**Kick-off: 14 x 6.5 inch snare drum**

Our dealers lack a heavy, loud snare drum for players who work with amplified bands. We will make 3,000 a year, at a factory cost of about 190 dollars each.

**Must fit**
- Any 14 inch drumhead: ring 356 mm inside, 367 to 370 outside, 6.5 high.
- Tuning screws from any music shop: No. 12-24 UNC, turned by the usual 5.5 mm square drum key. Heads and snare wires must be changeable with that key alone.
- Standard 14 inch snare wire sets with slotted ends. They stretch 1 mm per 20 N, and normally pull 60 N.

**Must do**
- Hold a head that pulls its ring with 4.5 kN in all, and 10 kN at the highest tuning.
- Switch the snares on and off with one finger, at no more than 25 N with the wires at 60 N. They must stay where they are put through hard playing. When off, the wires hang at least 2 mm clear of the head.
- Let the player set the wires by hand, from slack to at least 120 N.
- Survive 50,000 switchings, a 100 N shove on the switch and a 100 N knock on the tension control.

**Limits**
- 7 to 9 kg. Buyers of this sort of drum expect weight, but they carry it.
- Nothing rigid more than 50 mm out from the shell's outside, so that it goes into ordinary bags.
- Sweat, spilt drinks, damp vans.

The snare switch is to be our own design, not a catalogue unit.

We have woodworking, sheet-metal, welding, polishing and assembly under one roof. Regular suppliers do plating, moulding in plastic and rubber, forging, spinning, casting, turning, pressing, springs and extrusion.

## Design

## What the heads and wires ask

A head at its highest tuning pulls 10 kN. Shared by ten rods, that is 1,000 N each, and 450 N in normal use.

The wires pull 60 N. Their strap rubs round hoop and shell, so I count on 90 N at the switch. At the tight end of the adjustment the wires pull 140 N, or about 210 N with friction in the same proportion. Hand loads are 100 N on lever and knob.

## Weight and the main choices

| Choice | Kept | Set aside, and why |
|---|---|---|
| Shell | 3 mm steel: 2π x 174.5 x 3 x 165 mm³ x 7.85 g/cm³ = 4.3 kg | 2 mm steel brings the drum to about 6.6 kg, 3 mm aluminium to 5.2: too light. 4 mm steel gives 9.4: too heavy. 3 mm brass fits the band, but costs several times as much per kilogram |
| Tuning points | ten a head | eight need 151 mm between rods in place of 121, and the hoop then sags 1.25⁴ = 2.4 times as much between them |
| Lugs | ten, each serving both heads | twenty single ones put each rod's full pull into the shell and, at two screws each, need forty in place of twenty |
| Hoops | cast | pressed 1.6 mm sheet is lighter, but gives sticks a thin edge and has no depth for a 3 mm radius where the snare strap slides |
| Snare switch | lever swinging flat across the wall | see below |

## A shell that heads can float on

The shell is 352 mm outside, which leaves 2 mm all round inside a 356 mm ring. Each edge has a 1.5 mm bevel inside, a 1 mm round outside and a 0.5 mm land between them. At 10 kN the land carries 10,000 / (2π x 174.75 x 0.5) = 18 MPa.

On the snare side, two beds 2 mm deep and 120 mm wide let the head dip under the 68 mm wide wire set. They lie midway between lugs, in line with strainer and butt.

## Pulling the head down

The hoop's step presses on the ring. Its skirt is 371.4 mm in bore, so the largest ring has 0.7 mm all round. The rim stands 11 mm above the shell's edge, and about 6 mm once the head is stretched.

The rods lie on a 384 mm circle. At 1,000 N a rod's thread carries 1,000 / 15.6 mm² = 64 MPa. The nuts are steel and loose in the lug, so that they follow a rod that leans; a square flange keeps them from turning. A rubber retainer behind each stops rattle.

Upper and lower rods pull against each other inside the lug. The worst case is one head off. Two spigots then carry 1,000 N into the shell; if one took it all, its root would see 1,000 x 2.65 / 49.7 mm³ = 53 MPa.

## A switch that stays within 50 mm

To stay under 25 N with a 12 mm crank, a lever needs 90 x 12 / 25 = 43 mm. If it swung outward from a pivot 17 mm off the wall, through 110 degrees, it would stand out 17 + 43 x sin 110° = 57 mm when off. So the lever swings flat across the wall, and its outermost point, the tip in mid-swing, is 46.7 mm out.

The crank carries a roller in the cross slot of a yoke, and lifts yoke, knob, bolt and slider together by 11.3 mm. The roller passes dead centre by 20 degrees and stops at the end of a curved slot. The wires then pull on an arm of 12 x sin 20° = 4.1 mm and hold it there. I estimate that friction uses up about 3.5 mm of this at a coefficient of 0.15, so a smaller angle would leave little. The roller is there for the 50,000 switchings: it rolls along the slots, where a plain pin would rub.

The knob's M5 bolt moves the slider 4 mm each way from the middle. That gives 60 + 4 x 20 = 140 N at one end and slack wires at the other. The knob rides on the yoke, so its setting survives switching off.

## Holding a slippery ribbon with a drum key

Each strap is looped through the wire set's end plate, and both ends lie under a steel bar. Two M5 screws with drum-key heads, at 500 N each, hold 2 x 500 x 0.15 x 2 faces = 300 N, against 210 N at worst.

## Materials and processes at 3,000 a year

| Pieces | Material | Process, and what it asks |
|---|---|---|
| Shell | mild steel S235 | laser-cut, rolled, butt-welded, edges ground, brushed, lacquered; seam away from holes and beds |
| Hoops | zinc | die-cast, polished, chromed; 1° of draft or more, cored rod holes, side slides for the strap gates |
| Lugs, butt, strainer base, housing, slider | zinc | die-cast, drilled, chromed; open backs, even walls |
| Yoke | zinc | die-cast, drilled, nickel-plated |
| Rods, 60,000 | C10C steel | cold-headed, thread rolled, chromed; shank just under pitch diameter |
| Swivel nuts, 60,000 | C10C steel | cold-headed, tapped, nickel-plated; no undercuts |
| Knob, vent, roller | brass C360 | turned |
| Tension bolt | 11SMnPb30 | turned, zinc-plated |
| Crank pin | S355 | turned, riveted into the lever |
| Lever, clamp bars | S355 | cut from sheet, chromed; the lever's bend is 4 mm inside, 1.6 thicknesses |
| Saddles under the fittings | PA6 | injection-moulded, flat above, round below |
| Nut retainers | EPDM | moulded |
| Spring | stainless 304 | coiled |

The cost aim settles two things: steel for the shell, and zinc castings for shapes that would otherwise need much machining.

Bought: heads, wire set, nylon straps, screws, washers, clip and standard nuts.

## Order of assembly

1. Drop two nuts into each lug, slide them out through its ends, and push in the retainers.
2. Screw the lugs to the shell from inside, each on its saddle. Fit the vent.
3. Pass the bolt up through the yoke and press on the knob. Add spring, slider and clip.
4. Lay this, greased, in the housing and screw on the base. Rivet pin and roller to the lever, and fit the lever.
5. Mount strainer and butt.
6. Fit the snare head and its hoop, then the batter side.
7. Lay on the wires, thread the straps and clamp them with the knob at mid-travel. Tune.

## Check against the brief

| Target | Verdict |
|---|---|
| Any 14 inch head | met: 0.7 mm round the largest ring, 2 mm between ring and shell |
| Key and thread; key alone for heads and wires | met: rods are No. 12-24 UNC, and they and the clamp screws have 5.5 mm squares |
| Slotted wire sets | met: 18 mm straps in 20 mm slots |
| 10 kN head pull | to be tested; rods 64 MPa, spigots 53 MPa in bending, hoop, lug waist and lug ends still to be worked out, with the zinc's creep |
| 25 N to switch at 60 N | to be tested; 90 x 12 / 63 = 17 N at the paddle's middle, before the mechanism's own friction |
| Snares stay put | to be tested |
| Wires 2 mm clear | to be tested, with the knob fully tight; about 5 mm estimated at mid-knob, but at the coils' butt end a straight set, swung down 2.8° at most, clears by only 31 x sin 2.8° = 1.5 mm. Either sag is shown to add the rest, or the butt end must drop too |
| Slack to 120 N | to be tested; 140 N worked out, less what the nylon straps' stretch takes |
| 50,000 switchings | to be tested |
| 100 N on the lever | 100 x 76 / 12 = 633 N on the roller; pin 633 x 2.3 / 6.28 = 232 MPa, under S355's 355; a shove towards the wall is not worked out yet, and must be; to be tested |
| 100 N on the knob | to be tested; the neck leans on the housing |
| 7 to 9 kg | about 8.0 kg estimated, to be weighed; I have booked 7,045 g, which the pieces overrun and I must correct |
| 50 mm from the shell | met: 46.7 mm; only the limp strap ends reach further |
| Sweat and damp | to be tested |
| 190 dollars | not costed; suppliers' prices and our own hours must be added up before release |

Weak spots, of which the third stays open:
- If the switch runs dry, at a friction of about 0.2, the lever must be pushed home by hand before it holds. It needs its grease.
- With the wires at their tightest, I estimate 20 to 26 N at the lever's tip. It isn't more, because the wires go slack before the crank reaches its full arm.
- The wires' pull tilts the lever slightly on its stud and flattens one side of the wave washer, which is a wear part. If it tires before 50,000 switchings, the lever needs a stronger washer or a longer bearing.
- The rods have no end stop.

design.py (build123d, millimetres) builds the pieces and their assembly, and ends with product, the parts list, where each made piece names the folder of its shop programs. Part 1 of 2:

FILE: design.py
"""Snare drum, 14 x 6.5 inch: steel shell, die-cast hoops, ten lugs and a side-lever strainer."""
from math import cos, radians, sin, sqrt, tan

from build123d import *

# The drum's own frame: z runs from the snare side to the batter side, the strainer is on +x.
# Fittings on the wall have x across, y along the drum and z outward.
UP = (Align.CENTER, Align.CENTER, Align.MIN)
DOWN = (Align.CENTER, Align.CENTER, Align.MAX)
DRAFT, ROOT = 1.5, 0.4  # of the castings: draft, and radius of inside corners
PLAY = 0.2  # between castings that slide

# Shell
SHELL_R, DEPTH, WALL = 176, 165, 3
EDGE_ROUND, EDGE_BEVEL = 1, 1.5  # bearing edge
BED_DEPTH, BED_WIDTH, BED_BEVEL = 2, 120, 0.7
BED_R = BED_WIDTH**2 / (8 * BED_DEPTH) + BED_DEPTH / 2
MIDDLE = DEPTH / 2
LUGS = 10
LUG_ANGLES = [(i + 0.5) * 360 / LUGS for i in range(LUGS)]
MOUNT_PITCH, MOUNT_HOLE = 25, 8.5
VENT_ANGLE, VENT_HOLE = 252, 12.5
VENT_D, VENT_PITCH, VENT_LENGTH, VENT_BORE, VENT_RIM_D, VENT_RIM, VENT_ROUND = 12, 1, 9, 8, 17, 2, 1.5
VENT_NUT_AF, VENT_NUT_H = 17, 4  # a thin panel nut M12 x 1

# Heads, bought: a standard 14 inch head has a ring of 356 inside and 367 to 370 outside
BATTER_FILM, SNARE_FILM = 0.25, 0.075
COLLAR_R, COLLAR_DEPTH, COLLAR_DRAFT = 4, 11.4, 3
RING_R, RING_W, RING_H, RING_DROP = 178, 5.5, 6.5, 6

# Hoops, from the step that bears on the ring
RIM_IN, RIM_OUT, RIM_H, RIM_ROUND = 180, 184.4, 17, 1.7
SKIRT_IN, SKIRT_OUT, SKIRT_H, SHOULDER = 185.7, 188.2, 6.5, 3.5  # takes the ring of any 14 inch head
ROD_R, EAR_R, EAR_BLEND, EAR_HOLE = 192, 7, 18, 6.2
GATE_W, GATE_H, GATE_FLOOR, GATE_ROUND = 24, 9.5, 3.2, 3

# Tension rods: No. 12-24 UNC, with the 5.5 square of a drum key
ROD_D, ROD_PITCH, ROD_SHANK, ROD_LENGTH, ROD_THREAD, ROD_POINT = 5.49, 25.4 / 24, 4.7, 42, 32, 0.7  # class 2A once plated
ROD_COLLAR_D, ROD_COLLAR, SQUARE, SQUARE_H, ROD_HEAD_D, ROD_DOME = 9, 2, 5.5, 7.5, 7, 2.5
ROD_WASHER = (6.4, 12, 1.6)
ROD_TURNS = 14  # until a rod leaves its nut

# Lugs and their mounting
GASKET, GASKET_LIP, GASKET_HOLE = 1.5, 0.5, 9.2
SEAT_R = SHELL_R + GASKET
LUG_W, LUG_L, LUG_H, LUG_CORNER, LUG_DRAFT, LUG_WALL = 17, 88, 22.3, 5, 3, 2.3
WAIST_R, WAIST_H, WAIST_BLEND, LUG_ROUND = 24, 11, 8, 3
LUG_AXIS = ROD_R - SEAT_R
POCKET_W, POCKET_L, POCKET_H, POCKET_END = 11.8, 17.6, 19.9, 41
MOUNT_WASHER, LOCK_WASHER = (4.3, 12, 1.6), (4.1, 7.6, 0.9)
WASHER_R = sqrt((SHELL_R - WALL) ** 2 - (MOUNT_WASHER[1] / 2) ** 2)
SPIGOT_H = GASKET + WALL - 0.7  # ends short of the inside, so that screw and washer clamp the shell
SPIGOT_D, SPIGOT_DRAFT, MOUNT_THREAD, MOUNT_DRILL = 8, 1, 10, 12
BOSS_D, CROSS_RIB, LONG_RIB = 9, 4, 2
NUT_D, NUT_L, NUT_SQUARE, NUT_FLANGE, NUT_HOLE, NUT_MOUTH = 8.5, 15, 10, 2, 9, 6.5
NUT_SEAT = POCKET_END - (LUG_AXIS + NUT_SQUARE / 2) * tan(radians(DRAFT))
RETAINER_W, RETAINER_BORE, RETAINER_L = 11.4, 6.4, 14.7
FOOT_W, FOOT_L, FOOT_H, FOOT_WALL = 20, 46, 12.5, 2.4

# Strainer body
BASE_W, BASE_T = 42, 3
FACE_R = SEAT_R + FOOT_H + BASE_T
HOUSING_L, HOUSING_H, HOUSING_WALL = 70, 19, 2.6
CASE_SCREWS, CASE_BOSS_D, CASE_BOSS_H, CASE_THREAD, CASE_DRILL = (34.5, 48), 7, 12, 8, 9.5
SLIDE_W, SLIDE_H, SLIDE_WALL, BOLT_Z, BOLT_HOLE = 26, 16, 3, 6, 5.3
YOKE_L, YOKE_ROOF, SLIDER_L, TONGUE_W, TONGUE_T = 18, 5, 25, 14, 5
NUT_POCKET, NUT_SHELF = (8.7, 5.5), 2
ADJUST = 4  # the slider's travel each way by the knob
SPRING_D, SPRING_WIRE, SPRING_FREE = 9.5, 0.9, 30

# Lever: its roller locks past dead centre
PIVOT_X, PIVOT_Y, CRANK, PAST_CENTRE, THROW = 4, 93, 12, 20, 110
LEVER_T, LEVER_L, HUB_R, HUB_L, LEVER_TIP = 2.5, 60, 10.5, 15, 3
PADDLE_X, PADDLE_ROOT, PADDLE_L, PADDLE_RISE, PADDLE_LEAN, PADDLE_ANGLE, PADDLE_CORNER = -6, 10, 17, 16, 20, 70, 2.5
PADDLE_BEND = 4  # inside radius
WAVE_WASHER, WAVE_H, PIVOT_WASHER = (8.2, 14, 0.15), 0.6, (4.3, 16, 1.2)
PAD_D, PAD, STUD_D, STUD_H = 15, 1, 8, LEVER_T + WAVE_H
ROLLER_BORE, ROLLER_D, ROLLER_L, ROLLER_PLAY = 5, 8, 7.5, 0.1
PIN_D, PIN_L, PIN_RIM_D, PIN_RIM = ROLLER_BORE - ROLLER_PLAY, ROLLER_L + 2 * ROLLER_PLAY, 6.5, 0.8
PIN_SHANK, PIN_BLANK, PIN_HEAD_D, PIN_HEAD = 4, 3.9, 6, 1
PIN_X, PIN_Y = CRANK * sin(radians(PAST_CENTRE)), CRANK * cos(radians(PAST_CENTRE))
STROKE = PIN_Y - CRANK * cos(radians(THROW - PAST_CENTRE))
YOKE_Y = PIVOT_Y + PIN_Y
YOKE_TOP = YOKE_Y + YOKE_L / 2
SLIDER_TOP = YOKE_TOP - YOKE_L - ADJUST
SPRING_L = YOKE_L - SLIDE_WALL + ADJUST - 0.2

# Knob and bolt, from the yoke's top
KNOB_D, KNOB_H, KNOB_DOME, NECK_D, NECK_H = 18, 10, 3, 9, 17
BOLT_D, BOLT_PITCH, BOLT_GRIP, BOLT_THREAD, KNOB_HOLE = 5, 0.8, 10, 16, 4.95
TIP_D, TIP_L, GROOVE_D, GROOVE_W = 4, 3.5, 3.2, 0.65  # for a DIN 6799 clip
FLANGE_D, FLANGE_T, FLANGE_DROP = 7, 1.5, SLIDE_WALL + 0.6  # keeps the bolt in the yoke
CLIP_DROP = YOKE_L + 2 * ADJUST + SLIDE_WALL + NUT_POCKET[1] + NUT_SHELF + 0.1
BOLT_L = CLIP_DROP + 2

# Clamps, straps and wires
CLAMP_Y, CLAMP_PITCH, CLAMP_BOSS = 30, 24, 4
BAR_L, BAR_T, BAR_HOLE = 14, 4, 5.5
HEAD_W, HEAD_L, HEAD_ROUND = CLAMP_PITCH + BAR_L, BAR_L, 1.5  # the seat under a clamp bar
BUTT_Y = 60
STRAINER_SEAT, BUTT_SEAT = FACE_R + PLAY + TONGUE_T, SEAT_R + FOOT_H + TONGUE_T
STRAP_W, STRAP_T, STRAP_BEND, STRAP_GAP, STRAP_SQUEEZE, STRAP_POINT = 18, 0.5, 0.6, 0.05, 0.2, 6
BUTT_TAIL, STRAINER_TAIL = (60, 34), (28, 70)  # the loose ends: length, and lean from the wall
WIRES, WIRE_PITCH, WIRE, COIL_D, COIL_L = 20, 3.2, 0.5, 2.5, 290  # the set takes 20 N a mm: 60 N at the knob's middle, 140 N at its end
SOLDER_L, SOLDER_H = 8, 1.2
PLATE_W, PLATE_L, PLATE_T, PLATE_END, PLATE_BAR, PLATE_SLOT = 68, 19, 0.8, 165, 6, (3, 20)
PLATE_Z = -SNARE_FILM - STRAP_T - STRAP_GAP - PLATE_T
SNARE_DROP = (-0.2, 2.8)  # degrees about the butt's snare bed, as far as lever and knob raise and lower the strap

AXIS_HEIGHT, STRAINER_AT = 191.6, 234
POSE = Pos(0, MIDDLE, AXIS_HEIGHT) * Rot(90, 0, 0) * Rot(0, 0, STRAINER_AT)


def on_wall(angle, radius, height):
    return Rot(0, 0, angle) * Pos(radius, 0, height) * Plane.YZ.location


def level(piece, z):
    """The edges that lie at that height."""
    return piece.edges().filter_by(lambda e: all(abs(v.Z - z) < 0.01 for v in e.vertices()))


MOUNTS = [(angle, y + side * MOUNT_PITCH / 2) for angle, y in [*((a, MIDDLE) for a in LUG_ANGLES), (0, MIDDLE), (180, BUTT_Y)] for side in (1, -1)]


def make_shell():
    with BuildPart() as shell:
        with BuildSketch(Plane.XZ) as wall:
            with Locations((SHELL_R - WALL / 2, MIDDLE)):
                Rectangle(WALL, DEPTH)
            chamfer(wall.vertices().group_by(Axis.X)[0], EDGE_BEVEL)
            fillet(wall.vertices().group_by(Axis.X)[-1], EDGE_ROUND)
        revolve(axis=Axis.Z)
        with BuildSketch(Plane.YZ):  # snare beds
            with Locations((0, BED_DEPTH - BED_R)):
                Circle(BED_R)
        extrude(amount=ROD_R, both=True, mode=Mode.SUBTRACT)
        for side in (1, -1):  # the bearing edge runs on through them, and cuts neither film nor strap
            with BuildSketch(Plane.XZ):
                for radius, out in ((SHELL_R - BED_BEVEL, side), (SHELL_R - WALL + EDGE_BEVEL, -side)):
                    with Locations((side * radius, BED_DEPTH)):
                        Polygon((-0.2 * out, -0.2), (2 * out, -0.2), (2 * out, 2), align=None)
            revolve(axis=Axis((0, 0, BED_DEPTH), (-side * SHELL_R, 0, BED_R)), mode=Mode.SUBTRACT)
        with Locations([on_wall(angle, SHELL_R, y) for angle, y in MOUNTS]):
            Hole(MOUNT_HOLE / 2, 2 * WALL)
        with Locations(on_wall(VENT_ANGLE, SHELL_R, MIDDLE)):
            Hole(VENT_HOLE / 2, 2 * WALL)
    return shell.part


def make_vent():
    with BuildPart() as vent:
        Cylinder(VENT_RIM_D / 2, VENT_RIM, align=UP)
        fillet(vent.edges().sort_by(Axis.Z)[-1], VENT_ROUND)
        Cylinder(VENT_D / 2, VENT_LENGTH, align=DOWN)
        chamfer(vent.edges().sort_by(Axis.Z)[0], 0.7)
        Hole(VENT_BORE / 2)
    return vent.part


def make_gate(length=14):
    """The window for a strap, on +x; its mouth is rounded, as the strap slides over it."""
    middle = GATE_FLOOR + GATE_H / 2
    with BuildPart() as gate:
        with Locations((SKIRT_OUT, 0, middle)):
            Box(4 * GATE_ROUND, GATE_W + 4 * GATE_ROUND, GATE_H + 4 * GATE_ROUND)
        Cylinder(SKIRT_OUT, 4 * RIM_H, rotation=(0, 0, 90), mode=Mode.SUBTRACT)
        with BuildSketch(Plane.YZ.offset(RIM_IN - 2)):
            with Locations((0, middle)):
                RectangleRounded(GATE_W, GATE_H, 2)
        extrude(amount=length, taper=-DRAFT)
        fillet(gate.edges(Select.NEW), GATE_ROUND)
    return gate.part


def make_hoop(gates=False):
    lean = tan(radians(DRAFT))
    with BuildPart() as hoop:
        with BuildSketch(Plane.XY.offset(-SKIRT_H)) as plan:  # skirt and ears
            with Locations(Rot(0, 0, LUG_ANGLES[0])):
                Circle(SKIRT_OUT)
            with PolarLocations(ROD_R, LUGS, LUG_ANGLES[0]), Locations(Rot(0, 0, 180)):
                Circle(EAR_R)
            fillet(plan.vertices(), EAR_BLEND)
        extrude(amount=SKIRT_H + SHOULDER, taper=DRAFT)
        fillet(hoop.edges().group_by(Axis.Z)[-1], 1)
        with BuildSketch(Plane.XZ) as bore:  # the step and the room for the ring
            Polygon((0, -SKIRT_H), (SKIRT_IN + SKIRT_H * lean, -SKIRT_H), (SKIRT_IN, 0), (RIM_IN + 1, 0), (RIM_IN + 1, SHOULDER), (0, SHOULDER), align=None)
            fillet(bore.vertices().sort_by_distance((SKIRT_IN, 0, 0))[0], ROOT)
        revolve(axis=Axis.Z, mode=Mode.SUBTRACT)
        with BuildSketch(Plane.XZ) as rim:
            Polygon((RIM_IN, 0), (RIM_IN + 2, 0), (RIM_OUT + 0.6, SHOULDER - 0.5), (RIM_OUT + 0.6, SHOULDER), (RIM_OUT, SHOULDER + 1), (RIM_OUT - RIM_H * lean / 2, RIM_H), (RIM_IN + RIM_H * lean, RIM_H), align=None)
            fillet(rim.vertices().group_by(Axis.Y)[-1], RIM_ROUND)
        revolve(axis=Axis.Z)
        with BuildSketch(Plane.XY.offset(-SKIRT_H)):
            with PolarLocations(ROD_R, LUGS, LUG_ANGLES[0]):
                Circle(EAR_HOLE / 2)
        extrude(amount=SKIRT_H + SHOULDER, taper=-2, mode=Mode.SUBTRACT)
        if gates:
            with PolarLocations(0, 2):
                add(make_gate(), mode=Mode.SUBTRACT)
    return hoop.part


def make_rod():
    with BuildPart() as rod:
        Cylinder(ROD_HEAD_D / 2, ROD_COLLAR + SQUARE_H, align=UP)
        fillet(rod.edges().sort_by(Axis.Z)[-1], ROD_DOME)
        Box(SQUARE, SQUARE, ROD_COLLAR + SQUARE_H, align=UP, mode=Mode.INTERSECT)
        Cylinder(ROD_COLLAR_D / 2, ROD_COLLAR, align=UP)
        fillet(rod.edges().filter_by(lambda e: e.length > 3 * ROD_COLLAR_D).sort_by(Axis.Z)[-1], 0.7)
        Cylinder(ROD_SHANK / 2, ROD_LENGTH, align=DOWN)
        with Locations((0, 0, -ROD_LENGTH)):
            Cylinder(ROD_D / 2, ROD_THREAD, align=UP)
        chamfer(rod.edges().sort_by(Axis.Z)[0], ROD_POINT)
    return rod.part


def make_swivel_nut():
    with BuildPart() as nut:
        with BuildSketch():
            RectangleRounded(NUT_SQUARE, NUT_SQUARE, 1.5)
        extrude(amount=-NUT_FLANGE)
        Cylinder(NUT_D / 2, NUT_L - NUT_FLANGE, align=UP)
        with Locations((0, 0, NUT_L - NUT_FLANGE)):
            CounterSinkHole(ROD_D / 2, NUT_MOUTH / 2, counter_sink_angle=90)
    return nut.part


def make_retainer():
    # Fills the lug's pocket behind a nut, and lets the rod run on
    with BuildPart() as retainer:
        with BuildSketch():
            with Locations((0, LUG_AXIS - POCKET_H / 2)):
                RectangleRounded(RETAINER_W, POCKET_H, 1.5)
                SlotCenterToCenter(2 * LUG_AXIS - POCKET_H, RETAINER_BORE, rotation=90, mode=Mode.SUBTRACT)
        extrude(amount=RETAINER_L)
    return retainer.part


def make_tube(bore, outside, length):
    with BuildPart() as tube:
        Cylinder(outside / 2, length, align=UP)
        Hole(bore / 2)
    return tube.part


def make_tapped(d, pitch, thread, drilled):
    """A blind tapped hole that runs up from z = 0."""
    core = (d - pitch) / 2
    with BuildPart() as hole:
        with BuildSketch(Plane.XZ):
            Polygon((0, 0), (d / 2, 0), (d / 2, thread), (core, thread), (core, drilled), (0, drilled + 0.6 * core), align=None)
        revolve(axis=Axis.Z)
    return hole.part


def make_spigots():
    """Two spigots that pass the gasket and enter the shell; they hang from z = 0."""
    root = SPIGOT_D / 2 + SPIGOT_H * tan(radians(SPIGOT_DRAFT))
    with BuildPart() as spigot:
        with BuildSketch(Plane.XZ) as section:
            Polygon((0, -SPIGOT_H), (SPIGOT_D / 2, -SPIGOT_H), (root, 0), (BOSS_D / 2, 0), (BOSS_D / 2, 1), (0, 1), align=None)
            fillet(section.vertices().sort_by_distance((root, 0, 0))[0], ROOT)
        revolve(axis=Axis.Z)
    return [Pos(0, side * MOUNT_PITCH / 2) * spigot.part for side in (1, -1)]


def make_cores(width, length, height, corner):
    """The hollow behind the spigots, less their bosses and the ribs that tie these to the walls and to each other."""
    with BuildPart() as cores:
        with BuildSketch() as plan:
            Rectangle(width, length)
            with GridLocations(0, MOUNT_PITCH, 1, 2):
                Rectangle(width, CROSS_RIB, mode=Mode.SUBTRACT)
            Rectangle(LONG_RIB, MOUNT_PITCH, mode=Mode.SUBTRACT)
            fillet(plan.vertices().filter_by(lambda v: abs(v.Y) > length / 2 - 0.1), corner)
        extrude(amount=height, taper=DRAFT)
        with GridLocations(0, MOUNT_PITCH, 1, 2):
            Cone(BOSS_D / 2, BOSS_D / 2 + height * tan(radians(SPIGOT_DRAFT)), height, align=UP, mode=Mode.SUBTRACT)
        fillet(cores.edges().filter_by(lambda e: e.bounding_box().size.Z > 1 and abs(abs(e.center().Y) - MOUNT_PITCH / 2) < BOSS_D / 2 + 0.2), 0.6)
    return cores.part


def mount_holes(seat, machined):
    """The two holes in the spigots: tapped M4, or as cored."""
    hole = make_tapped(4, 0.7, MOUNT_THREAD, MOUNT_DRILL) if machined else Cone(1.6, 1.2, MOUNT_DRILL, align=UP, mode=Mode.PRIVATE)
    return [Pos(0, side * MOUNT_PITCH / 2, seat - SPIGOT_H) * hole for side in (1, -1)]


def make_lug(machined=True):
    with BuildPart(mode=Mode.PRIVATE) as hollow:
        add(make_cores(POCKET_W, 2 * (POCKET_END - POCKET_L - 1.5), POCKET_H - 2, 1.5))
        with Locations((0, 0, WAIST_H + WAIST_R)):
            Cylinder(WAIST_R + LUG_WALL, LUG_W, rotation=(0, 90, 0), mode=Mode.SUBTRACT)
        fillet([e for e in hollow.edges() if e.bounding_box().min.Z > 1], ROOT)
        with BuildSketch():  # a pocket for each nut
            with GridLocations(0, 2 * POCKET_END - POCKET_L, 1, 2):
                RectangleRounded(POCKET_W, POCKET_L, 1)
        extrude(amount=POCKET_H, taper=DRAFT)
        fillet(hollow.edges().group_by(Axis.Z)[-1], ROOT)
    with BuildPart() as lug:
        with BuildSketch():
            RectangleRounded(LUG_W, LUG_L, LUG_CORNER)
        extrude(amount=LUG_H, taper=LUG_DRAFT)
        with Locations((0, 0, WAIST_H + WAIST_R)):
            Cylinder(WAIST_R, LUG_W, rotation=(0, 90, 0), mode=Mode.SUBTRACT)
        fillet(lug.edges().filter_by(Axis.X).group_by(Axis.Z)[-1].sort_by(Axis.Y)[1:3], WAIST_BLEND)
        flanks = lug.faces().filter_by(lambda f: f.bounding_box().min.Z < 1)
        fillet(flanks.edges().filter_by(lambda e: e.bounding_box().min.Z > 1), LUG_ROUND)
        add(hollow.part, mode=Mode.SUBTRACT)
        add(make_spigots())
        add(mount_holes(0, machined), mode=Mode.SUBTRACT)
        if machined:
            with Locations([Location((0, side * POCKET_END, LUG_AXIS), (90, 0, 0)) for side in (1, -1)]):
                Hole(NUT_HOLE / 2, 4)
    return lug.part


def make_gasket(width, length):
    # A hard saddle between a flat fitting and the round shell
    with BuildPart() as gasket:
        with BuildSketch():
            RectangleRounded(width + 2 * GASKET_LIP, length + 2 * GASKET_LIP, LUG_CORNER)
            with GridLocations(0, MOUNT_PITCH, 1, 2):
                Circle(GASKET_HOLE / 2, mode=Mode.SUBTRACT)
        extrude(amount=-2 * GASKET)
        with Locations((0, 0, -SEAT_R)):
            Cylinder(SHELL_R, DEPTH, rotation=(90, 0, 0), mode=Mode.SUBTRACT)
    return gasket.part


def make_foot():
    """The hollow foot under strainer and butt; it hangs from z = 0."""
    with BuildPart() as foot:
        with BuildSketch():
            RectangleRounded(FOOT_W, FOOT_L, LUG_CORNER)
        extrude(amount=-FOOT_H, taper=DRAFT)
        with Locations((0, 0, -FOOT_H)):
            add(make_cores(FOOT_W - 2 * FOOT_WALL, FOOT_L - 2 * FOOT_WALL, FOOT_H, LUG_CORNER - FOOT_WALL), mode=Mode.SUBTRACT)
            add(make_spigots())
    return foot.part


def foot_roots(piece):
    """The edges where a foot meets its plate."""
    return [e for e in level(piece, 0) if all(abs(v.X) < FOOT_W / 2 + 0.1 and abs(v.Y) < FOOT_L / 2 + 0.1 for v in e.vertices())]


def make_clamp_seat(length, width, machined):
    """A T whose cross bar, at the origin, takes a clamp's two M5 screws; the bar closes right down on its flat face."""
    with BuildPart() as seat:
        with BuildSketch() as plan:
            Rectangle(HEAD_W, HEAD_L)
            Rectangle(width, length, align=(Align.CENTER, Align.MIN))
            fillet(plan.vertices(), 3)
        extrude(amount=TONGUE_T, taper=DRAFT)
        fillet(level(seat, TONGUE_T), HEAD_ROUND)
        with BuildSketch():
            with GridLocations(CLAMP_PITCH, 0, 2, 1):
                Circle(5)
        extrude(amount=-CLAMP_BOSS, taper=2)
        fillet([e for e in level(seat, 0) if e.is_closed], ROOT)
        with Locations((0, 0, -CLAMP_BOSS)), GridLocations(CLAMP_PITCH, 0, 2, 1):
            if machined:
                Cylinder(2.5, CLAMP_BOSS + TONGUE_T, align=UP, mode=Mode.SUBTRACT)
            else:
                Cone(1.9, 1.6, CLAMP_BOSS + TONGUE_T, align=UP, mode=Mode.SUBTRACT)
    return seat.part


def make_butt(machined=True):
    with BuildPart() as butt:
        with Locations((0, CLAMP_Y - BUTT_Y)):
            add(make_clamp_seat(BUTT_Y - CLAMP_Y + FOOT_L / 2 + 1, FOOT_W + 2, machined))
        add(make_foot())
        fillet(foot_roots(butt), ROOT)
        with Locations((0, 0, TONGUE_T)), GridLocations(0, MOUNT_PITCH, 1, 2):  # cored over the bosses
            Cone(1.7, 2, TONGUE_T, align=DOWN, mode=Mode.SUBTRACT)
        add(mount_holes(-FOOT_H, machined), mode=Mode.SUBTRACT)
    return butt.part


def make_base(machined=True):
    with BuildPart() as base:
        with BuildSketch():
            RectangleRounded(BASE_W, HOUSING_L + 1, 5)
            with GridLocations(*CASE_SCREWS, 2, 2):
                Circle(1.7, mode=Mode.SUBTRACT)
        extrude(amount=BASE_T, taper=2)
        add(make_foot())
        fillet(foot_roots(base), ROOT)
        add(mount_holes(-FOOT_H, machined), mode=Mode.SUBTRACT)
    return base.part

def make_housing(machined=True):
    pivot = (PIVOT_X, PIVOT_Y - MIDDLE)
    inside = SLIDE_W + 2 * PLAY
    with BuildPart() as housing:
        with BuildSketch():
            RectangleRounded(inside + 2 * HOUSING_WALL, HOUSING_L, 4)
        extrude(amount=HOUSING_H, taper=DRAFT)
        fillet(housing.edges().group_by(Axis.Z)[-1], 2)
        with BuildSketch():
            with GridLocations(0, CASE_SCREWS[1], 1, 2):
                SlotCenterToCenter(CASE_SCREWS[0], CASE_BOSS_D)
        extrude(amount=CASE_BOSS_H, taper=DRAFT)
        fillet([e for e in housing.edges(Select.NEW) if e.center().Z > 1], ROOT)
        with BuildSketch():
            RectangleRounded(inside, HOUSING_L - 2 * HOUSING_WALL, 1.5)
        extrude(amount=SLIDE_H + 2 * PLAY, taper=DRAFT, mode=Mode.SUBTRACT)
        fillet(level(housing, SLIDE_H + 2 * PLAY), ROOT)
        for side, width, height in ((1, NECK_D + 1.2, BOLT_Z + NECK_D / 2 + 0.7), (-1, TONGUE_W + 2 * PLAY, TONGUE_T + 2 * PLAY)):  # ways out for neck and tongue
            with BuildSketch():
                with Locations((0, side * HOUSING_L / 2)):
                    Rectangle(width, 4 * HOUSING_WALL)
            extrude(amount=height, taper=DRAFT, mode=Mode.SUBTRACT)
        with BuildSketch(Plane.XY.offset(HOUSING_H)):  # the slot's ends stop the lever
            SlotArc(CenterArc(pivot, CRANK, 90 - PAST_CENTRE + 1, THROW - 2, mode=Mode.PRIVATE), ROLLER_D + 2 * PLAY)
        extrude(amount=-HOUSING_WALL, mode=Mode.SUBTRACT)
        with Locations((*pivot, HOUSING_H)):
            Cylinder(PAD_D / 2, PAD, align=UP)
            Cylinder((STUD_D - PLAY / 2) / 2, PAD + STUD_H, align=UP)
            if machined:
                Hole(2)
            else:
                with Locations((0, 0, -HOUSING_WALL)):
                    Cone(1.3, 1.5, HOUSING_WALL + PAD + STUD_H, align=UP, mode=Mode.SUBTRACT)
        with GridLocations(*CASE_SCREWS, 2, 2):
            add(make_tapped(3, 0.5, CASE_THREAD, CASE_DRILL) if machined else Cone(1.2, 0.9, CASE_THREAD + 1, align=UP, mode=Mode.PRIVATE), mode=Mode.SUBTRACT)
    return housing.part


def make_yoke(machined=True):
    with BuildPart() as yoke:
        with BuildSketch():
            RectangleRounded(SLIDE_W, YOKE_L, 2)
        extrude(amount=SLIDE_H, taper=DRAFT)
        fillet(level(yoke, SLIDE_H), ROOT)
        with BuildSketch():  # open below, for the spring
            with Locations((0, -SLIDE_WALL)):
                RectangleRounded(SLIDE_W - 2 * SLIDE_WALL + 1, YOKE_L, 1)
        extrude(amount=SLIDE_H - YOKE_ROOF, taper=DRAFT, mode=Mode.SUBTRACT)
        with BuildSketch(Plane.XY.offset(SLIDE_H - YOKE_ROOF)):  # the roller's track
            Rectangle(SLIDE_W, ROLLER_D + PLAY / 2)
        extrude(amount=YOKE_ROOF, taper=-1, mode=Mode.SUBTRACT)
        if machined:
            with Locations(Location((0, YOKE_L / 2, BOLT_Z), (90, 0, 0))):
                Hole(BOLT_HOLE / 2, 2 * SLIDE_WALL)
    return yoke.part


def make_slider(machined=True):
    # Its top lies on y = 0
    inside, shelf = SLIDE_W - 2 * SLIDE_WALL + 1, SLIDE_WALL + NUT_POCKET[1] + NUT_SHELF
    top = (Align.CENTER, Align.MAX)
    with BuildPart() as slider:
        with BuildSketch():
            RectangleRounded(SLIDE_W, SLIDER_L, 2, align=top)
        extrude(amount=SLIDE_H, taper=DRAFT)
        with Locations((0, CLAMP_Y - SLIDER_TOP)):
            add(make_clamp_seat(SLIDER_TOP - CLAMP_Y - SLIDER_L / 2, TONGUE_W, machined))
        with BuildSketch():
            with Locations((0, -SLIDE_WALL)):
                RectangleRounded(*NUT_POCKET, 0.8, align=top)
                with GridLocations(inside - 3.5, 0, 2, 1):
                    RectangleRounded(3.5, NUT_POCKET[1], 1, align=top)
            with Locations((0, -shelf)):  # room for the bolt's tip and clip
                RectangleRounded(inside, SLIDER_L - shelf - SLIDE_WALL, 1, align=top)
        extrude(amount=SLIDE_H - SLIDE_WALL, taper=DRAFT, mode=Mode.SUBTRACT)
        fillet(level(slider, SLIDE_H - SLIDE_WALL) + level(slider, SLIDE_H), ROOT)
        if machined:
            with Locations(Location((0, 0, BOLT_Z), (90, 0, 0))):
                Hole(BOLT_HOLE / 2, shelf + 1)
    return slider.part


def make_paddle():
    """The lever's paddle, flat; the top of its root is the origin."""
    with BuildSketch() as paddle:
        Polygon((0, -PADDLE_ROOT), (0, 0), (-LEVER_T, 0), (-LEVER_T - PADDLE_RISE * tan(radians(PADDLE_LEAN)), PADDLE_RISE), (-PADDLE_L, PADDLE_RISE), (-PADDLE_L, -PADDLE_ROOT), align=None)
        fillet(paddle.vertices().filter_by(lambda v: v.X < 0), PADDLE_CORNER)
    return paddle.sketch


def make_lever():
    """Its pivot is the origin, and its back lies on z = 0."""
    bend, neck = Axis((PADDLE_X, 0, -PADDLE_BEND), (0, -1, 0)), (PADDLE_X + LEVER_T, LEVER_L - PADDLE_ROOT)
    with BuildPart() as lever:
        with BuildSketch() as arm:
            Polygon((HUB_R, 0), (HUB_R, HUB_L), (LEVER_TIP, LEVER_L), (PADDLE_X, LEVER_L), (PADDLE_X, neck[1]), neck, (-HUB_R, 0), align=None)
            fillet(arm.vertices().sort_by_distance((LEVER_TIP, LEVER_L, 0))[0], PADDLE_CORNER)
            fillet(arm.vertices().sort_by_distance((*neck, 0))[0], 1.5)
            Circle(HUB_R)
            Circle(STUD_D / 2, mode=Mode.SUBTRACT)
            with Locations((PIN_X, PIN_Y)):
                Circle(PIN_SHANK / 2, mode=Mode.SUBTRACT)
        extrude(amount=LEVER_T)
        revolve(lever.faces().filter_by(Plane.YZ).sort_by(Axis.Y)[-1], bend, PADDLE_ANGLE)
        with BuildSketch(Pos(bend.position) * Rot(0, -PADDLE_ANGLE, 0) * Pos(0, LEVER_L, PADDLE_BEND)):
            add(make_paddle())
        extrude(amount=LEVER_T)
    return lever.part


def make_roller():
    return make_tube(ROLLER_BORE, ROLLER_D, ROLLER_L)


def make_crank_pin(riveted=True):
    # Its shoulder lies on z = 0
    with BuildPart() as pin:
        Cylinder(PIN_D / 2, PIN_L, align=DOWN)
        with Locations((0, 0, -PIN_L)):  # keeps the roller on
            Cylinder(PIN_RIM_D / 2, PIN_RIM, align=DOWN)
        if riveted:
            Cylinder(PIN_SHANK / 2, LEVER_T, align=UP)
            with Locations((0, 0, LEVER_T)):
                Cylinder(PIN_HEAD_D / 2, PIN_HEAD, align=UP)
        else:
            Cylinder(PIN_BLANK / 2, (LEVER_T * PIN_SHANK**2 + PIN_HEAD * PIN_HEAD_D**2) / PIN_BLANK**2, align=UP)
    return pin.part


def make_knob():
    # The rim is knurled, and drawn plain
    top = NECK_H + KNOB_H
    with BuildPart() as knob:
        with BuildSketch(Plane.XZ):
            with BuildLine():
                Polyline((0, top + KNOB_DOME), (0, 0), (NECK_D / 2, 0), (NECK_D / 2, NECK_H), (KNOB_D / 2 - 1, NECK_H), (KNOB_D / 2, NECK_H + 1), (KNOB_D / 2, top - 1), (KNOB_D / 2 - 1, top))
                TangentArc((0, top + KNOB_DOME), (KNOB_D / 2 - 1, top), tangent=(1, 0))
            make_face()
        revolve(axis=Axis.Z)
        Cylinder(KNOB_HOLE / 2, BOLT_GRIP, align=UP, mode=Mode.SUBTRACT)  # the bolt bottoms here, which leaves the yoke its end play
    return knob.part


def make_bolt():
    # Goes up through the yoke, and the knob is pressed on its knurled end
    with BuildPart() as bolt:
        with Locations((0, 0, BOLT_GRIP)):
            Cylinder(BOLT_D / 2, BOLT_GRIP + BOLT_L - TIP_L, align=DOWN)
        chamfer(bolt.edges().filter_by(GeomType.CIRCLE), (BOLT_D - TIP_D) / 2)
        Cylinder(TIP_D / 2, BOLT_L, align=DOWN)
        with Locations((0, 0, -FLANGE_DROP)):
            Cylinder(FLANGE_D / 2, FLANGE_T, align=DOWN)
        with Locations((0, 0, -CLIP_DROP - GROOVE_W)):
            add(make_tube(GROOVE_D, BOLT_D, GROOVE_W), mode=Mode.SUBTRACT)
    return bolt.part


def make_clamp_bar():
    with BuildPart() as bar:
        with BuildSketch():
            SlotCenterToCenter(CLAMP_PITCH, BAR_L)
            with GridLocations(CLAMP_PITCH, 0, 2, 1):
                Circle(BAR_HOLE / 2, mode=Mode.SUBTRACT)
        extrude(amount=BAR_T)
    return bar.part


# Standard parts


def make_collar(grow=0):
    """The room inside a film, whose playing face lies on z = 0."""
    top = SHELL_R - EDGE_ROUND + COLLAR_R - 0.2 + grow
    with BuildPart() as collar:
        with BuildSketch(Plane.XZ) as section:
            Polygon((0, -COLLAR_DEPTH), (top + (COLLAR_DEPTH + grow) * tan(radians(COLLAR_DRAFT)), -COLLAR_DEPTH), (top, grow), (0, grow), align=None)
            fillet(section.vertices().group_by(Axis.Y)[-1].sort_by(Axis.X)[-1], COLLAR_R + grow)
        revolve(axis=Axis.Z)
    return collar.part


def make_film(thickness):
    # Drawn flat: tuning pulls the snare side down into the beds, and the wires onto it
    with BuildPart() as film:
        add(make_collar(thickness))
        add(make_collar(), mode=Mode.SUBTRACT)
    return film.part


def make_head_ring(thickness):
    with BuildPart() as ring:
        Cylinder(RING_R + RING_W, RING_H, align=DOWN)
        Hole(RING_R)
        with Locations((0, 0, RING_DROP)):
            add(make_film(thickness), mode=Mode.SUBTRACT)
    return ring.part


def make_wire_set():
    # Straight tails lie in solder on the plates' outer faces, away from the head; the coils are drawn as rods
    inner = PLATE_END - PLATE_L
    with BuildPart() as wires:
        with BuildSketch(Plane.XY.offset(PLATE_Z)):
            with PolarLocations(PLATE_END, 2):
                RectangleRounded(PLATE_L, PLATE_W, 2, align=(Align.MAX, Align.CENTER))
            with PolarLocations(PLATE_END - PLATE_BAR, 2):
                RectangleRounded(*PLATE_SLOT, 1, align=(Align.MAX, Align.CENTER), mode=Mode.SUBTRACT)
        extrude(amount=PLATE_T)
        with BuildSketch(Plane.XY.offset(PLATE_Z)):
            with PolarLocations(inner + 1, 2):
                RectangleRounded(SOLDER_L, WIRES * WIRE_PITCH + 1, 1, align=(Align.MIN, Align.CENTER))
        extrude(amount=-SOLDER_H)
        for diameter, z, half in ((WIRE, PLATE_Z - SOLDER_H / 4, inner + SOLDER_L), (COIL_D, -SNARE_FILM - COIL_D / 2, COIL_L / 2)):
            with BuildSketch(Plane.YZ):
                with Locations((0, z)), GridLocations(WIRE_PITCH, 0, WIRES, 1):
                    Circle(diameter / 2)
            extrude(amount=half, both=True)
    return wires.part


def strap_corners(seat, tail):
    """The strap's middle line in x and z: down through clamp and gate, round the end plate's bar, and back up."""
    half, layer = STRAP_T / 2, STRAP_T + STRAP_GAP
    loop, over, under = PLATE_END - PLATE_BAR - STRAP_T, -SNARE_FILM - half, PLATE_Z - half
    slant = Vector(sin(radians(tail[1])), cos(radians(tail[1])))
    top, low = Vector(seat + half, CLAMP_Y + BAR_L / 2 + STRAP_BEND + half), Vector(seat + half, CLAMP_Y - HEAD_L / 2 + HEAD_ROUND / 2)
    mouth = Vector(SKIRT_OUT - GATE_ROUND, RING_DROP - GATE_FLOOR + half + GATE_ROUND)
    gate = [mouth + Vector(0, -GATE_ROUND - STRAP_T).rotate(Axis.Z, angle) for angle in (55, 28)]
    inner = [top + slant * tail[0], top, low, *gate, Vector(SHELL_R - half, over), Vector(loop, over)]
    normals = [(b - a).normalized().rotate(Axis.Z, 90) for a, b in zip(inner, inner[1:])]
    outer = [p + (m + n) * (layer / (1 + m.dot(n))) for p, m, n in zip(inner[1:-1], normals, normals[1:])]
    outer = [outer[0] + slant * (tail[0] - STRAP_POINT - 1), *outer, Vector(PLATE_END, under), Vector(loop, under)]
    return [(p.X, p.Y) for p in inner + outer[::-1]]


def make_strap(seat, tail):
    # A limp ribbon, drawn as it lies
    with BuildPart() as strap:
        with BuildLine(Plane.XZ) as path:
            FilletPolyline(strap_corners(seat, tail), radius=STRAP_BEND)
        with BuildSketch(Plane(path.wire() @ 0, x_dir=(0, 1, 0), z_dir=path.wire() % 0)):
            Rectangle(STRAP_W, STRAP_T)
        sweep()
        with BuildSketch(Plane(path.wire() @ 0, x_dir=path.wire() % 0, z_dir=(path.wire() % 0).cross(Vector(0, 1, 0)))):  # cut on the slant, for threading
            Polygon((-1, -STRAP_W / 2), (STRAP_POINT, -STRAP_W / 2), (0, STRAP_W / 2), (-1, STRAP_W / 2), align=None)
        extrude(amount=(STRAP_T + STRAP_GAP) / 2, both=True, mode=Mode.SUBTRACT)
    return strap.part


def make_pan_screw(d, length, head_d, head_h):
    with BuildPart() as screw:
        Cylinder(head_d / 2, head_h, align=UP)
        fillet(screw.edges().sort_by(Axis.Z)[-1], head_h / 2)
        Cylinder(d / 2, length, align=DOWN)
        with Locations((0, 0, head_h)), PolarLocations(0, 2, angular_range=180):
            Box(d, d / 4, head_h, mode=Mode.SUBTRACT)
    return screw.part


def make_key_screw():
    with BuildPart() as screw:
        with BuildSketch():
            RectangleRounded(SQUARE, SQUARE, 0.5)
        extrude(amount=8)
        chamfer(screw.edges().group_by(Axis.Z)[-1], 0.4)
        Cylinder(4.5, 1.5, align=UP)
        Cylinder(2.5, 12, align=DOWN)
    return screw.part


def make_hex_nut(d, flats, height):
    with BuildPart() as nut:
        with BuildSketch():
            RegularPolygon(flats / 2, 6, major_radius=False, rotation=90)
            Circle(d / 2, mode=Mode.SUBTRACT)
        extrude(amount=height)
    return nut.part


def make_vent_nut():
    r, lead = VENT_D / 2, 0.2 * VENT_PITCH
    corner, rise = 0.58 * VENT_NUT_AF, 0.052 * VENT_NUT_AF
    with BuildPart() as nut:
        with BuildSketch(Plane.XZ):
            Polygon((r + lead, 0), (corner, 0), (corner, VENT_NUT_H - rise), (0.49 * VENT_NUT_AF, VENT_NUT_H), (r + lead, VENT_NUT_H), (r, VENT_NUT_H - lead), (r, lead), align=None)
        revolve(axis=Axis.Z)
        with BuildSketch():
            RegularPolygon(VENT_NUT_AF / 2, 6, major_radius=False)
        extrude(amount=VENT_NUT_H, mode=Mode.INTERSECT)
    return nut.part


def make_lock_washer():
    with BuildPart() as washer:
        add(make_tube(*LOCK_WASHER))
        with Locations(Location((LOCK_WASHER[1] / 2, 0, LOCK_WASHER[2] / 2), (30, 0, 0))):
            Box(LOCK_WASHER[1], 0.3, 3, mode=Mode.SUBTRACT)
    return washer.part


def make_wave_washer():
    bore, outside, thickness = WAVE_WASHER
    wave, turns = (WAVE_H - thickness) / 2, [radians(angle) for angle in range(0, 360, 10)]
    rims = [Edge.make_spline([(d / 2 * cos(a), d / 2 * sin(a), wave + wave * cos(3 * a)) for a in turns], periodic=True) for d in (bore, outside)]
    with BuildPart() as washer:
        extrude(Face.make_surface_from_curves(*rims), amount=thickness, dir=(0, 0, 1))
    return washer.part


def make_clip():
    with BuildPart() as clip:
        add(make_tube(GROOVE_D, 7, 0.6))
        Box(0.8 * GROOVE_D, 7, 2, align=(Align.CENTER, Align.MIN, Align.CENTER), mode=Mode.SUBTRACT)
    return clip.part


if __name__ == "__main__":
    batter, snare = POSE * Pos(0, 0, DEPTH), POSE * Rot(180, 0, 0)  # the two bearing edges, z outward
    step = Pos(0, 0, -RING_DROP)
    ears = [side * step * Rot(0, 0, angle) * Pos(ROD_R, 0, SHOULDER) for side in (batter, snare) for angle in LUG_ANGLES]
    lugs = [POSE * on_wall(angle, SEAT_R, MIDDLE) for angle in LUG_ANGLES]
    nuts = [lug * Rot(0, 0, turn) * Pos(0, NUT_SEAT, LUG_AXIS) * Rot(-90, 0, 0) for lug in lugs for turn in (0, 180)]
    mounts = [POSE * on_wall(angle, WASHER_R, y) * Rot(180, 0, 0) for angle, y in MOUNTS]
    face = POSE * on_wall(0, FACE_R, 0)  # the strainer's base
    pivot = face * Pos(PIVOT_X, PIVOT_Y, HOUSING_H + PAD)
    bolt = face * Pos(0, YOKE_TOP, PLAY + BOLT_Z) * Rot(-90, 0, 0)
    bars = [POSE * on_wall(angle, seat + 2 * STRAP_T + STRAP_GAP - STRAP_SQUEEZE, CLAMP_Y) for angle, seat in ((0, STRAINER_SEAT), (180, BUTT_SEAT))]

    lug, rod, nut = make_lug(), make_rod(), make_swivel_nut()
    rod_washer, mount_washer, lock_washer = make_tube(*ROD_WASHER), make_tube(*MOUNT_WASHER), make_lock_washer()
    lug_gasket, foot_gasket = make_gasket(LUG_W, LUG_L), make_gasket(FOOT_W, FOOT_L)
    mount_screw, case_screw, key_screw = make_pan_screw(4, 12, 8, 3.1), make_pan_screw(3, 10, 5.6, 2.4), make_key_screw()
    bar, retainer = make_clamp_bar(), make_retainer()

    assembly = Compound(children=[
        POSE * make_shell(),  # Shell-1
        POSE * on_wall(VENT_ANGLE, SHELL_R, MIDDLE) * make_vent(),  # Vent-1
        POSE * on_wall(VENT_ANGLE, SHELL_R - WALL - 0.28, MIDDLE) * Rot(180, 0, 0) * make_vent_nut(),  # Vent nut-1
        batter * make_film(BATTER_FILM),  # Batter film-1
        batter * step * make_head_ring(BATTER_FILM),  # Head ring-1
        snare * make_film(SNARE_FILM),  # Snare head film-1
        snare * step * make_head_ring(SNARE_FILM),  # Snare head ring-1
        batter * step * make_hoop(),  # Batter hoop-1
        snare * step * make_hoop(gates=True),  # Snare hoop-1
        *[place * rod_washer for place in ears],  # Rod washer
        *[place * Pos(0, 0, ROD_WASHER[2]) * rod for place in ears],  # Tension rod
        *[place * lug for place in lugs],  # Lug
        *[place * lug_gasket for place in lugs],  # Lug gasket
        *[place * nut for place in nuts],  # Swivel nut
        *[place * Pos(0, 0, -NUT_FLANGE - RETAINER_L) * retainer for place in nuts],  # Nut retainer
        *[place * mount_washer for place in mounts],  # Mounting washer
        *[place * Pos(0, 0, MOUNT_WASHER[2]) * lock_washer for place in mounts],  # Lock washer
        *[place * Pos(0, 0, MOUNT_WASHER[2] + LOCK_WASHER[2]) * mount_screw for place in mounts],  # Mounting screw
        *[POSE * on_wall(angle, SEAT_R, y) * foot_gasket for angle, y in ((0, MIDDLE), (180, BUTT_Y))],  # Foot gasket
        POSE * on_wall(180, SEAT_R + FOOT_H, BUTT_Y) * make_butt(),  # Butt-1
        face * Pos(0, MIDDLE, -BASE_T) * make_base(),  # Strainer base-1
        face * Pos(0, MIDDLE) * make_housing(),  # Strainer housing-1
        *[face * Pos(0, MIDDLE, -BASE_T) * place * Rot(180, 0, 0) * case_screw for place in GridLocations(*CASE_SCREWS, 2, 2)],  # Housing screw
        face * Pos(0, YOKE_Y, PLAY) * make_yoke(),  # Yoke-1
        face * Pos(0, SLIDER_TOP, PLAY) * make_slider(),  # Slider-1
        bolt * make_knob(),  # Knob-1
        bolt * make_bolt(),  # Tension bolt-1
        bolt * Pos(0, 0, -SLIDE_WALL - 0.25 - SPRING_L) * make_tube(SPRING_D - 2 * SPRING_WIRE, SPRING_D, SPRING_L),  # Spring-1
        bolt * Pos(0, 0, SLIDER_TOP - YOKE_TOP - SLIDE_WALL - 0.3 - 4.7) * make_hex_nut(BOLT_D, 8, 4.7),  # Slider nut-1
        bolt * Pos(0, 0, -CLIP_DROP - 0.6) * Rot(0, 0, 180) * make_clip(),  # Bolt clip-1
        pivot * make_lever(),  # Lever-1
        pivot * Pos(PIN_X, PIN_Y) * make_crank_pin(),  # Crank pin-1
        pivot * Pos(PIN_X, PIN_Y, -ROLLER_PLAY - ROLLER_L) * make_roller(),  # Roller-1
        pivot * Pos(0, 0, LEVER_T) * make_wave_washer(),  # Wave washer-1
        pivot * Pos(0, 0, STUD_H) * make_tube(*PIVOT_WASHER),  # Pivot washer-1
        pivot * Pos(0, 0, STUD_H + PIVOT_WASHER[2]) * lock_washer,  # Lock washer-25
        pivot * Pos(0, 0, STUD_H + PIVOT_WASHER[2] + LOCK_WASHER[2]) * make_pan_screw(4, 8, 8, 3.1),  # Pivot screw-1
        *[place * bar for place in bars],  # Clamp bar
        *[place * Pos(side * CLAMP_PITCH / 2, 0, BAR_T) * key_screw for place in bars for side in (1, -1)],  # Clamp screw
        POSE * make_strap(STRAINER_SEAT, STRAINER_TAIL),  # Strainer strap-1
        POSE * Rot(0, 0, 180) * make_strap(BUTT_SEAT, BUTT_TAIL),  # Butt strap-1

        POSE * make_wire_set(),  # Snare wire set-1
    ])

    def at(place, x=0, y=0, z=0):
        return list((place * Pos(x, y, z)).position)

    def way(place, x=0, y=0, z=0):
        return list((place * Pos(x, y, z)).position - place.position)

    def made(name, material, finish, **more):
        return {name: {"folder": name.lower().replace(" ", "_"), "material": material, "finish": finish, **more}}

    def copies(name, *numbers):
        return [f"{name}-{n}" for n in numbers]

    def put(names, place, direction, travel):
        return {"put": names, "from": way(place, *direction), "travel": travel}

    def head_steps(head, hoop, first, side):
        rods = range(first, first + LUGS)
        return [put(head, side, OUT, 40), put([hoop], side, OUT, 40), put(copies("Rod washer", *rods), side, OUT, 30), put(copies("Tension rod", *rods), side, OUT, 60)]

    def screwed_on(name, n, place):
        return [put([name], place, OUT, 40), *[put(copies(part, 2 * n - 1, 2 * n), place, IN, 25) for part in ("Mounting washer", "Lock washer", "Mounting screw")]]

    def lug_steps(n, place):
        drop = [{"put": [f"Swivel nut-{2 * n - k}"], "path": [way(place, 0, side * (NUT_L - NUT_FLANGE + 0.4)), way(place, z=-30)]} for k, side in ((1, -1), (0, 1))]
        steps = [{"put": [f"Lug-{n}"]}, *drop, put(copies("Nut retainer", 2 * n - 1, 2 * n), place, IN, 30), put([f"Lug gasket-{n}"], place, IN, 10)]
        return [{"group": f"lug {n}", "steps": steps}, *screwed_on(f"@lug {n}", n, place)]

    OUT, IN = (0, 0, 1), (0, 0, -1)
    vent, butt = POSE * on_wall(VENT_ANGLE, SHELL_R, MIDDLE), bars[1]
    batter_head, snare_head = "batter drumhead 14 inch, single ply, coated white, 0.25 mm", "snare-side drumhead 14 inch, clear, 0.075 mm"
    turns = 360 * ADJUST / BOLT_PITCH

    product = {
        "name": "Snare drum 14 x 6.5",
        "yearly": 3000,
        "pieces": {
            **made("Shell", "mild steel S235", "brushed steel"),  # under clear lacquer
            **made("Vent", "brass C360", "chrome", threads=[{"male": True, "d": VENT_D, "pitch": VENT_PITCH, "from": [0, 0, -2], "to": [0, 0, -VENT_LENGTH]}]),
            **made("Batter hoop", "zinc", "chrome"),
            **made("Snare hoop", "zinc", "chrome"),
            **made("Tension rod", "cold-heading steel C10C", "chrome", threads=[{"male": True, "d": ROD_D, "pitch": ROD_PITCH, "from": [0, 0, ROD_THREAD - ROD_LENGTH], "to": [0, 0, -ROD_LENGTH]}]),
            **made("Lug", "zinc", "chrome"),
            **made("Lug gasket", "PA6", "black plastic"),
            **made("Foot gasket", "PA6", "black plastic"),
            **made("Swivel nut", "cold-heading steel C10C", "nickel", threads=[{"male": False, "d": ROD_D, "pitch": ROD_PITCH, "from": [0, 0, -NUT_FLANGE], "to": [0, 0, NUT_L - NUT_FLANGE]}]),
            **made("Nut retainer", "rubber EPDM", "black rubber"),
            **made("Butt", "zinc", "chrome"),
            **made("Strainer base", "zinc", "chrome"),
            **made("Strainer housing", "zinc", "chrome"),
            **made("Yoke", "zinc", "nickel"),
            **made("Slider", "zinc", "chrome"),
            **made("Knob", "brass C360", "chrome"),
            **made("Tension bolt", "free-cutting steel 11SMnPb30", "zinc steel", threads=[{"male": True, "d": BOLT_D, "pitch": BOLT_PITCH, "from": [0, 0, TIP_L - BOLT_L], "to": [0, 0, TIP_L - BOLT_L + BOLT_THREAD]}]),
            **made("Spring", "stainless steel 304", "stainless steel"),
            **made("Lever", "structural steel S355", "chrome"),
            **made("Crank pin", "structural steel S355", "nickel", set=True),
            **made("Roller", "brass C360", "brass"),
            **made("Clamp bar", "structural steel S355", "chrome"),
            "Strainer strap": {"bought": "snare strap, woven nylon ribbon 18 x 0.5, 185 long, ends sealed", "material": "fabric", "finish": "black fabric", "grams": 1.2},
            "Butt strap": {"bought": "snare strap, woven nylon ribbon 18 x 0.5, 250 long, ends sealed", "material": "fabric", "finish": "black fabric", "grams": 1.8},
            "Snare wire set": {"bought": "snare wire set 14 inch, 20 coiled steel strands, end plates slotted for straps", "material": "spring steel", "finish": "tin", "grams": 42},
            "Batter film": {"bought": batter_head, "material": "PET", "finish": "#e6e3dc plastic", "grams": 40, "flexible": True},
            "Head ring": {"bought": batter_head, "material": "aluminium", "finish": "aluminium", "grams": 72},
            "Snare head film": {"bought": snare_head, "material": "PET", "finish": "clear", "grams": 12, "flexible": True},
            "Snare head ring": {"bought": snare_head, "material": "aluminium", "finish": "aluminium", "grams": 72},
            "Vent nut": {"bought": "thin panel nut M12x1, hexagon 17, 4 thick, brass", "material": "brass", "finish": "nickel", "grams": 4.95, "threads": [{"male": False, "d": VENT_D, "pitch": VENT_PITCH, "from": [0, 0, 0], "to": [0, 0, VENT_NUT_H]}]},
            "Rod washer": {"bought": "ISO7089 M6", "finish": "chrome"},
            "Mounting washer": {"bought": "thick washer DIN 7349 M4, 4.3 x 12 x 1.6, zinc steel", "material": "mild steel", "finish": "zinc steel", "grams": 1.24},
            "Lock washer": {"bought": "spring lock washer M4, DIN 127 B, 4.1 x 7.6 x 0.9", "material": "zinc steel", "finish": "zinc steel", "grams": 0.19},
            "Mounting screw": {"bought": "ISO7045 M4x12"},
            "Housing screw": {"bought": "ISO7045 M3x10"},
            "Slider nut": {"bought": "ISO4032 M5"},
            "Bolt clip": {"bought": "DIN6799 3.2"},
            "Wave washer": {"bought": "wave spring washer 8 x 14 x 0.15, for 8 mm shaft, 25 N", "material": "spring steel", "finish": "bright steel", "grams": 0.119, "flexible": True},
            "Pivot washer": {"bought": "large or penny washer M4, 16 x 1.2, zinc steel", "material": "mild steel", "finish": "zinc steel", "grams": 1.76},
            "Pivot screw": {"bought": "ISO7045 M4x8"},
            "Clamp screw": {"bought": "drum key tension screw M5 x 12, square 5.5, steel, chrome", "material": "mild steel", "finish": "chrome", "grams": 3.7, "threads": [{"male": True, "d": 5, "pitch": 0.8, "from": [0, 0, 0], "to": [0, 0, -12]}]},
        },
        "bodies": {
            "drum": ["Shell-1"],
            "lever": ["Lever-1", "Crank pin-1"],
            "roller": ["Roller-1"],
            "yoke": ["Yoke-1"],
            "knob": ["Knob-1", "Tension bolt-1", "Bolt clip-1"],
            "slider": ["Slider-1", "Slider nut-1", "Clamp bar-1", "Clamp screw-1", "Clamp screw-2", "Strainer strap-1"],
            "snares": ["Snare wire set-1"],
            **{f"rod {n}": [f"Tension rod-{n}"] for n in range(1, 2 * LUGS + 1)},
        },
        "joins": [
            ["Tension bolt-1", "Knob-1", "press"], ["Crank pin-1", "Lever-1", "stake"],
            ["Vent nut-1", "Vent-1", "glue"], *[[name, "Strainer housing-1", "glue"] for name in copies("Housing screw", 1, 2, 3, 4)],  # thread locker
            ["Strainer strap-1", "Clamp bar-1", "clamp"], ["Butt strap-1", "Clamp bar-2", "clamp"],
        ],
